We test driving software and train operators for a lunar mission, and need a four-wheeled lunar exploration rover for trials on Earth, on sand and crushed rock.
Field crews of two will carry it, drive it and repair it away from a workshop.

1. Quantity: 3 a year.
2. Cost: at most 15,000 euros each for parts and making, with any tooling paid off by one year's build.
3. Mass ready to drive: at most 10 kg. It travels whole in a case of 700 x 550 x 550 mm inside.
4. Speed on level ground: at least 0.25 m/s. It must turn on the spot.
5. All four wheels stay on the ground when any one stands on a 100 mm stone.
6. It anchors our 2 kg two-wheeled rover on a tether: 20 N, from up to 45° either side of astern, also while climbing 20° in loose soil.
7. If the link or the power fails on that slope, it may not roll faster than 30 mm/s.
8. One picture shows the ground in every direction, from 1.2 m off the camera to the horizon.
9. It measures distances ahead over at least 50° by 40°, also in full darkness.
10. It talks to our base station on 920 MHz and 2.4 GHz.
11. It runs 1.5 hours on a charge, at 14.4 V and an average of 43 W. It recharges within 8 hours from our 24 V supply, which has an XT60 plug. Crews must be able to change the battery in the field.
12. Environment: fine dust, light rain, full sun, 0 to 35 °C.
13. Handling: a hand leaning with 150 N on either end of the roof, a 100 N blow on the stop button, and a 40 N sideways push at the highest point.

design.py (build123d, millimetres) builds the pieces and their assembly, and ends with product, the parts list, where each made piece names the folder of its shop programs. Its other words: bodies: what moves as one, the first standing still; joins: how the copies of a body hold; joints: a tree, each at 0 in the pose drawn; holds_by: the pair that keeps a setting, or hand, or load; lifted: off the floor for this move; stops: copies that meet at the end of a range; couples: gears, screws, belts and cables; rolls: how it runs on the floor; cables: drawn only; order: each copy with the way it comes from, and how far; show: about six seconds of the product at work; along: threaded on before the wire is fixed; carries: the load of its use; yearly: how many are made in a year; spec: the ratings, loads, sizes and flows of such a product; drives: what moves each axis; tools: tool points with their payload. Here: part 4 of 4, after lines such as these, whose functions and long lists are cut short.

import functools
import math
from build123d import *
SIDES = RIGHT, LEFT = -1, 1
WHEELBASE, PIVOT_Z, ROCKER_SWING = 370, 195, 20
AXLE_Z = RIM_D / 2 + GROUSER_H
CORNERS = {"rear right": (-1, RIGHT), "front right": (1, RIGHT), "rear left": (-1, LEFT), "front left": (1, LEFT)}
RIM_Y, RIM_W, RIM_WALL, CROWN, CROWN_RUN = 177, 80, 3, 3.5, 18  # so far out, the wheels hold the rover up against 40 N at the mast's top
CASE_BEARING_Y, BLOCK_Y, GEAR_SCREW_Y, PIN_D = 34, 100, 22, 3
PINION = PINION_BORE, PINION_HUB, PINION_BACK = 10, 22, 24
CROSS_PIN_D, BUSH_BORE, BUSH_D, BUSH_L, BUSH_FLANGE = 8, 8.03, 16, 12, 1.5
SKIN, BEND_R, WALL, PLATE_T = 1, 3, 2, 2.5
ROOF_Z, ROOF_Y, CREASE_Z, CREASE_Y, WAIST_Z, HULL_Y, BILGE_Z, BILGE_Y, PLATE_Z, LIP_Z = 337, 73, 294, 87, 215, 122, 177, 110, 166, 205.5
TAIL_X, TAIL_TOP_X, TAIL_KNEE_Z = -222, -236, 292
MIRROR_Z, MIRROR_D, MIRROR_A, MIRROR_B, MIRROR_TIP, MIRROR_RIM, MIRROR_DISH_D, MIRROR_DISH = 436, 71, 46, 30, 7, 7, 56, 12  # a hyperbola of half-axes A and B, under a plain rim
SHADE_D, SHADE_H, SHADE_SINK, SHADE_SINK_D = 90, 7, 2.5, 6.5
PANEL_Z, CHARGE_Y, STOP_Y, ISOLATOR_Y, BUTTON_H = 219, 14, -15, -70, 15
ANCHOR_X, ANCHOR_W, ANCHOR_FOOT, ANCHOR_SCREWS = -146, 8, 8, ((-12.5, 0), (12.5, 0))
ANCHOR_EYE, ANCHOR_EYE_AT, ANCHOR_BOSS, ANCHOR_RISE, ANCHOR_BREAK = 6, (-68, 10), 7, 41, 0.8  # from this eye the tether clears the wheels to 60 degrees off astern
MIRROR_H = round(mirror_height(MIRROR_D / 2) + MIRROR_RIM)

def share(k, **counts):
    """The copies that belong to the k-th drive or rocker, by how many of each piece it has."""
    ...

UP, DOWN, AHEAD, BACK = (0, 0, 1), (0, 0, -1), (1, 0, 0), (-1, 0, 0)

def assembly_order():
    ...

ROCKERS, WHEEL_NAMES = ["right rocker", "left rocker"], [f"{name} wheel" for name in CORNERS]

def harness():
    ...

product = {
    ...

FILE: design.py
    "joints": [
        *[{"name": name, "type": "hinge", "on": "body", "moves": name, "at": [0, side * BLOCK_Y, PIVOT_Z], "axis": [0, 1, 0], "range": [-ROCKER_SWING, ROCKER_SWING], "holds_by": "load", "lifted": True}
          for name, side in zip(ROCKERS, SIDES)],
        *[{"name": name, "type": "hinge", "on": "body", "moves": name, "at": [end * (PINION_BACK - BUSH_L / 2), 0, PIVOT_Z], "axis": [1, 0, 0]} for name, end in (("rear pinion", -1), ("front pinion", 1))],
        *[{"name": name, "type": "hinge", "on": ROCKERS[side > 0], "moves": name, "at": [end * WHEELBASE / 2, side * (RIM_Y + RIM_W / 2), AXLE_Z], "axis": [0, 1, 0]}
          for name, (end, side) in zip(WHEEL_NAMES, CORNERS.values())],
    ],
    "couples": [
        {"follows": "front pinion", "drive": "right rocker", "ratio": 1, "between": ["Pinion-2", "Side gear-1"]},
        {"follows": "rear pinion", "drive": "right rocker", "ratio": -1, "between": ["Pinion-1", "Side gear-1"]},
        {"follows": "left rocker", "drive": "front pinion", "ratio": -1, "between": ["Side gear-2", "Pinion-2"]},
    ],
    "stops": [{"joint": name, "at": way * ROCKER_SWING, "between": [f"Shaft spacer-{k + 1}", f"Stop pin-{k + 1}"]} for k, name in enumerate(ROCKERS) for way in (-1, 1)],
    # The motor has 3.5 ohm and 17 mN m/A. Through 295:1 at 60%, its rated 0.85 A gives 2.6 N m and the drivers' limit of 2.33 A gives 7; on level ground it makes 7400 rpm, and the wheel 25.
    "drives": [{"joint": name, "by": share(k, Gearmotor=1, Gearmotor_shaft=1), "rated": 2.5, "peak": 7, "speed": 150, "brake": False} for k, name in enumerate(WHEEL_NAMES)],
    "rolls": {"along": [1, 0, 0], "wheels": [[name, f"Wheel-{k + 1}"] for k, name in enumerate(WHEEL_NAMES)]},
    "tools": [{"on": "Tether anchor-1", "at": [ANCHOR_X + ANCHOR_EYE_AT[0], 0, PLATE_Z + ANCHOR_EYE_AT[1]], "payload_kg": 2}],
    "carries": [{"on": ["Tether anchor-1"], "newtons": 20}],
    # Rails. Battery 14.4 V, 12 A peak: through a 15 A fuse on the power board and the isolating switch. A charger there takes 24 V from the rear socket and gives 1 A through a 2 A fuse, also with the switch off;
    # the pack's thermistor, on a lead of its own, lets it charge from 0 to 40 C only, and a timer ends the charge. Without 19 V on the socket the charger is shut down, and draws 15 uA.
    # Motor rail 14.4 V, 10 A peak: through the motor relay to both driver boards, by 4-core leads that are wired pin for pin and also carry the coil circuit.
    # Coil circuit 12 V, 80 mA: through the stop button and the controller's run output (a watchdog drops it), to the motor relay and, beside it, a brake relay for each motor.
    # At a stop, a lost link or with the power off, the brake relays fall back and short the windings.
    # Each motor, with its Hall sensors and encoder: one DRV8313 bridge, by a 10-core lead through arm and half shaft. It is limited to 2.33 A (a blocked motor would draw 3.5);
    # the processor reads the current and holds its mean square to the rated 0.85 A, which allows the peak for 2 s. There is no fan.
    # 12 V, 0.8 A: converter for 9 to 18 V on the power board, to the coil circuit and the scanner. 5 V, 3 A: converter, to the controller (with the inertial unit) and the computer (camera and radio by USB).
    # Each driver board makes its own 5 V, 0.2 A, for its processor, Hall sensors and encoders, and takes its commands from the controller by a 4-core cable.
    # On each board, leads of different duty have plugs of different kinds or sizes.
    "cables": harness(),
    "order": assembly_order(),
    "show": [
        {"move": {"roll": 400}, "seconds": 2},
        {"move": {"right rocker": 12}, "seconds": 1},
        {"move": {"right rocker": -12}, "seconds": 1.2},
        {"move": {"right rocker": 0}, "seconds": 0.8},
        {"move": {"roll": 0}, "seconds": 2},
    ],
    # Loads: a stalled wheel, a hand that leans on either end of the roof or strikes the stop button, and the push at the mast's top, which the rover withstands on its wheels from 9 kg
    "spec": {"grams": 9000, "size": [615, 538, 475], "volts": 14.4, "watts": 43, "run_hours": 1.5,
             "loads": [{"joint": WHEEL_NAMES[0], "newton_metres": 7}, *[{"on": "Shell-1", "newtons": 150, "way": DOWN, "at": [x, ROOF_Y - BEND_R, ROOF_Z]} for x in (100, -225)],
                       {"on": "Stop button-1", "newtons": 100, "way": AHEAD, "at": [TAIL_X - BUTTON_H, STOP_Y, PANEL_Z]},
                       {"on": "Mirror cap-1", "newtons": 40, "way": [0, 1, 0], "at": [0, -SHADE_D / 2, MIRROR_Z + MIRROR_H + SHADE_H - 1]}]},
}
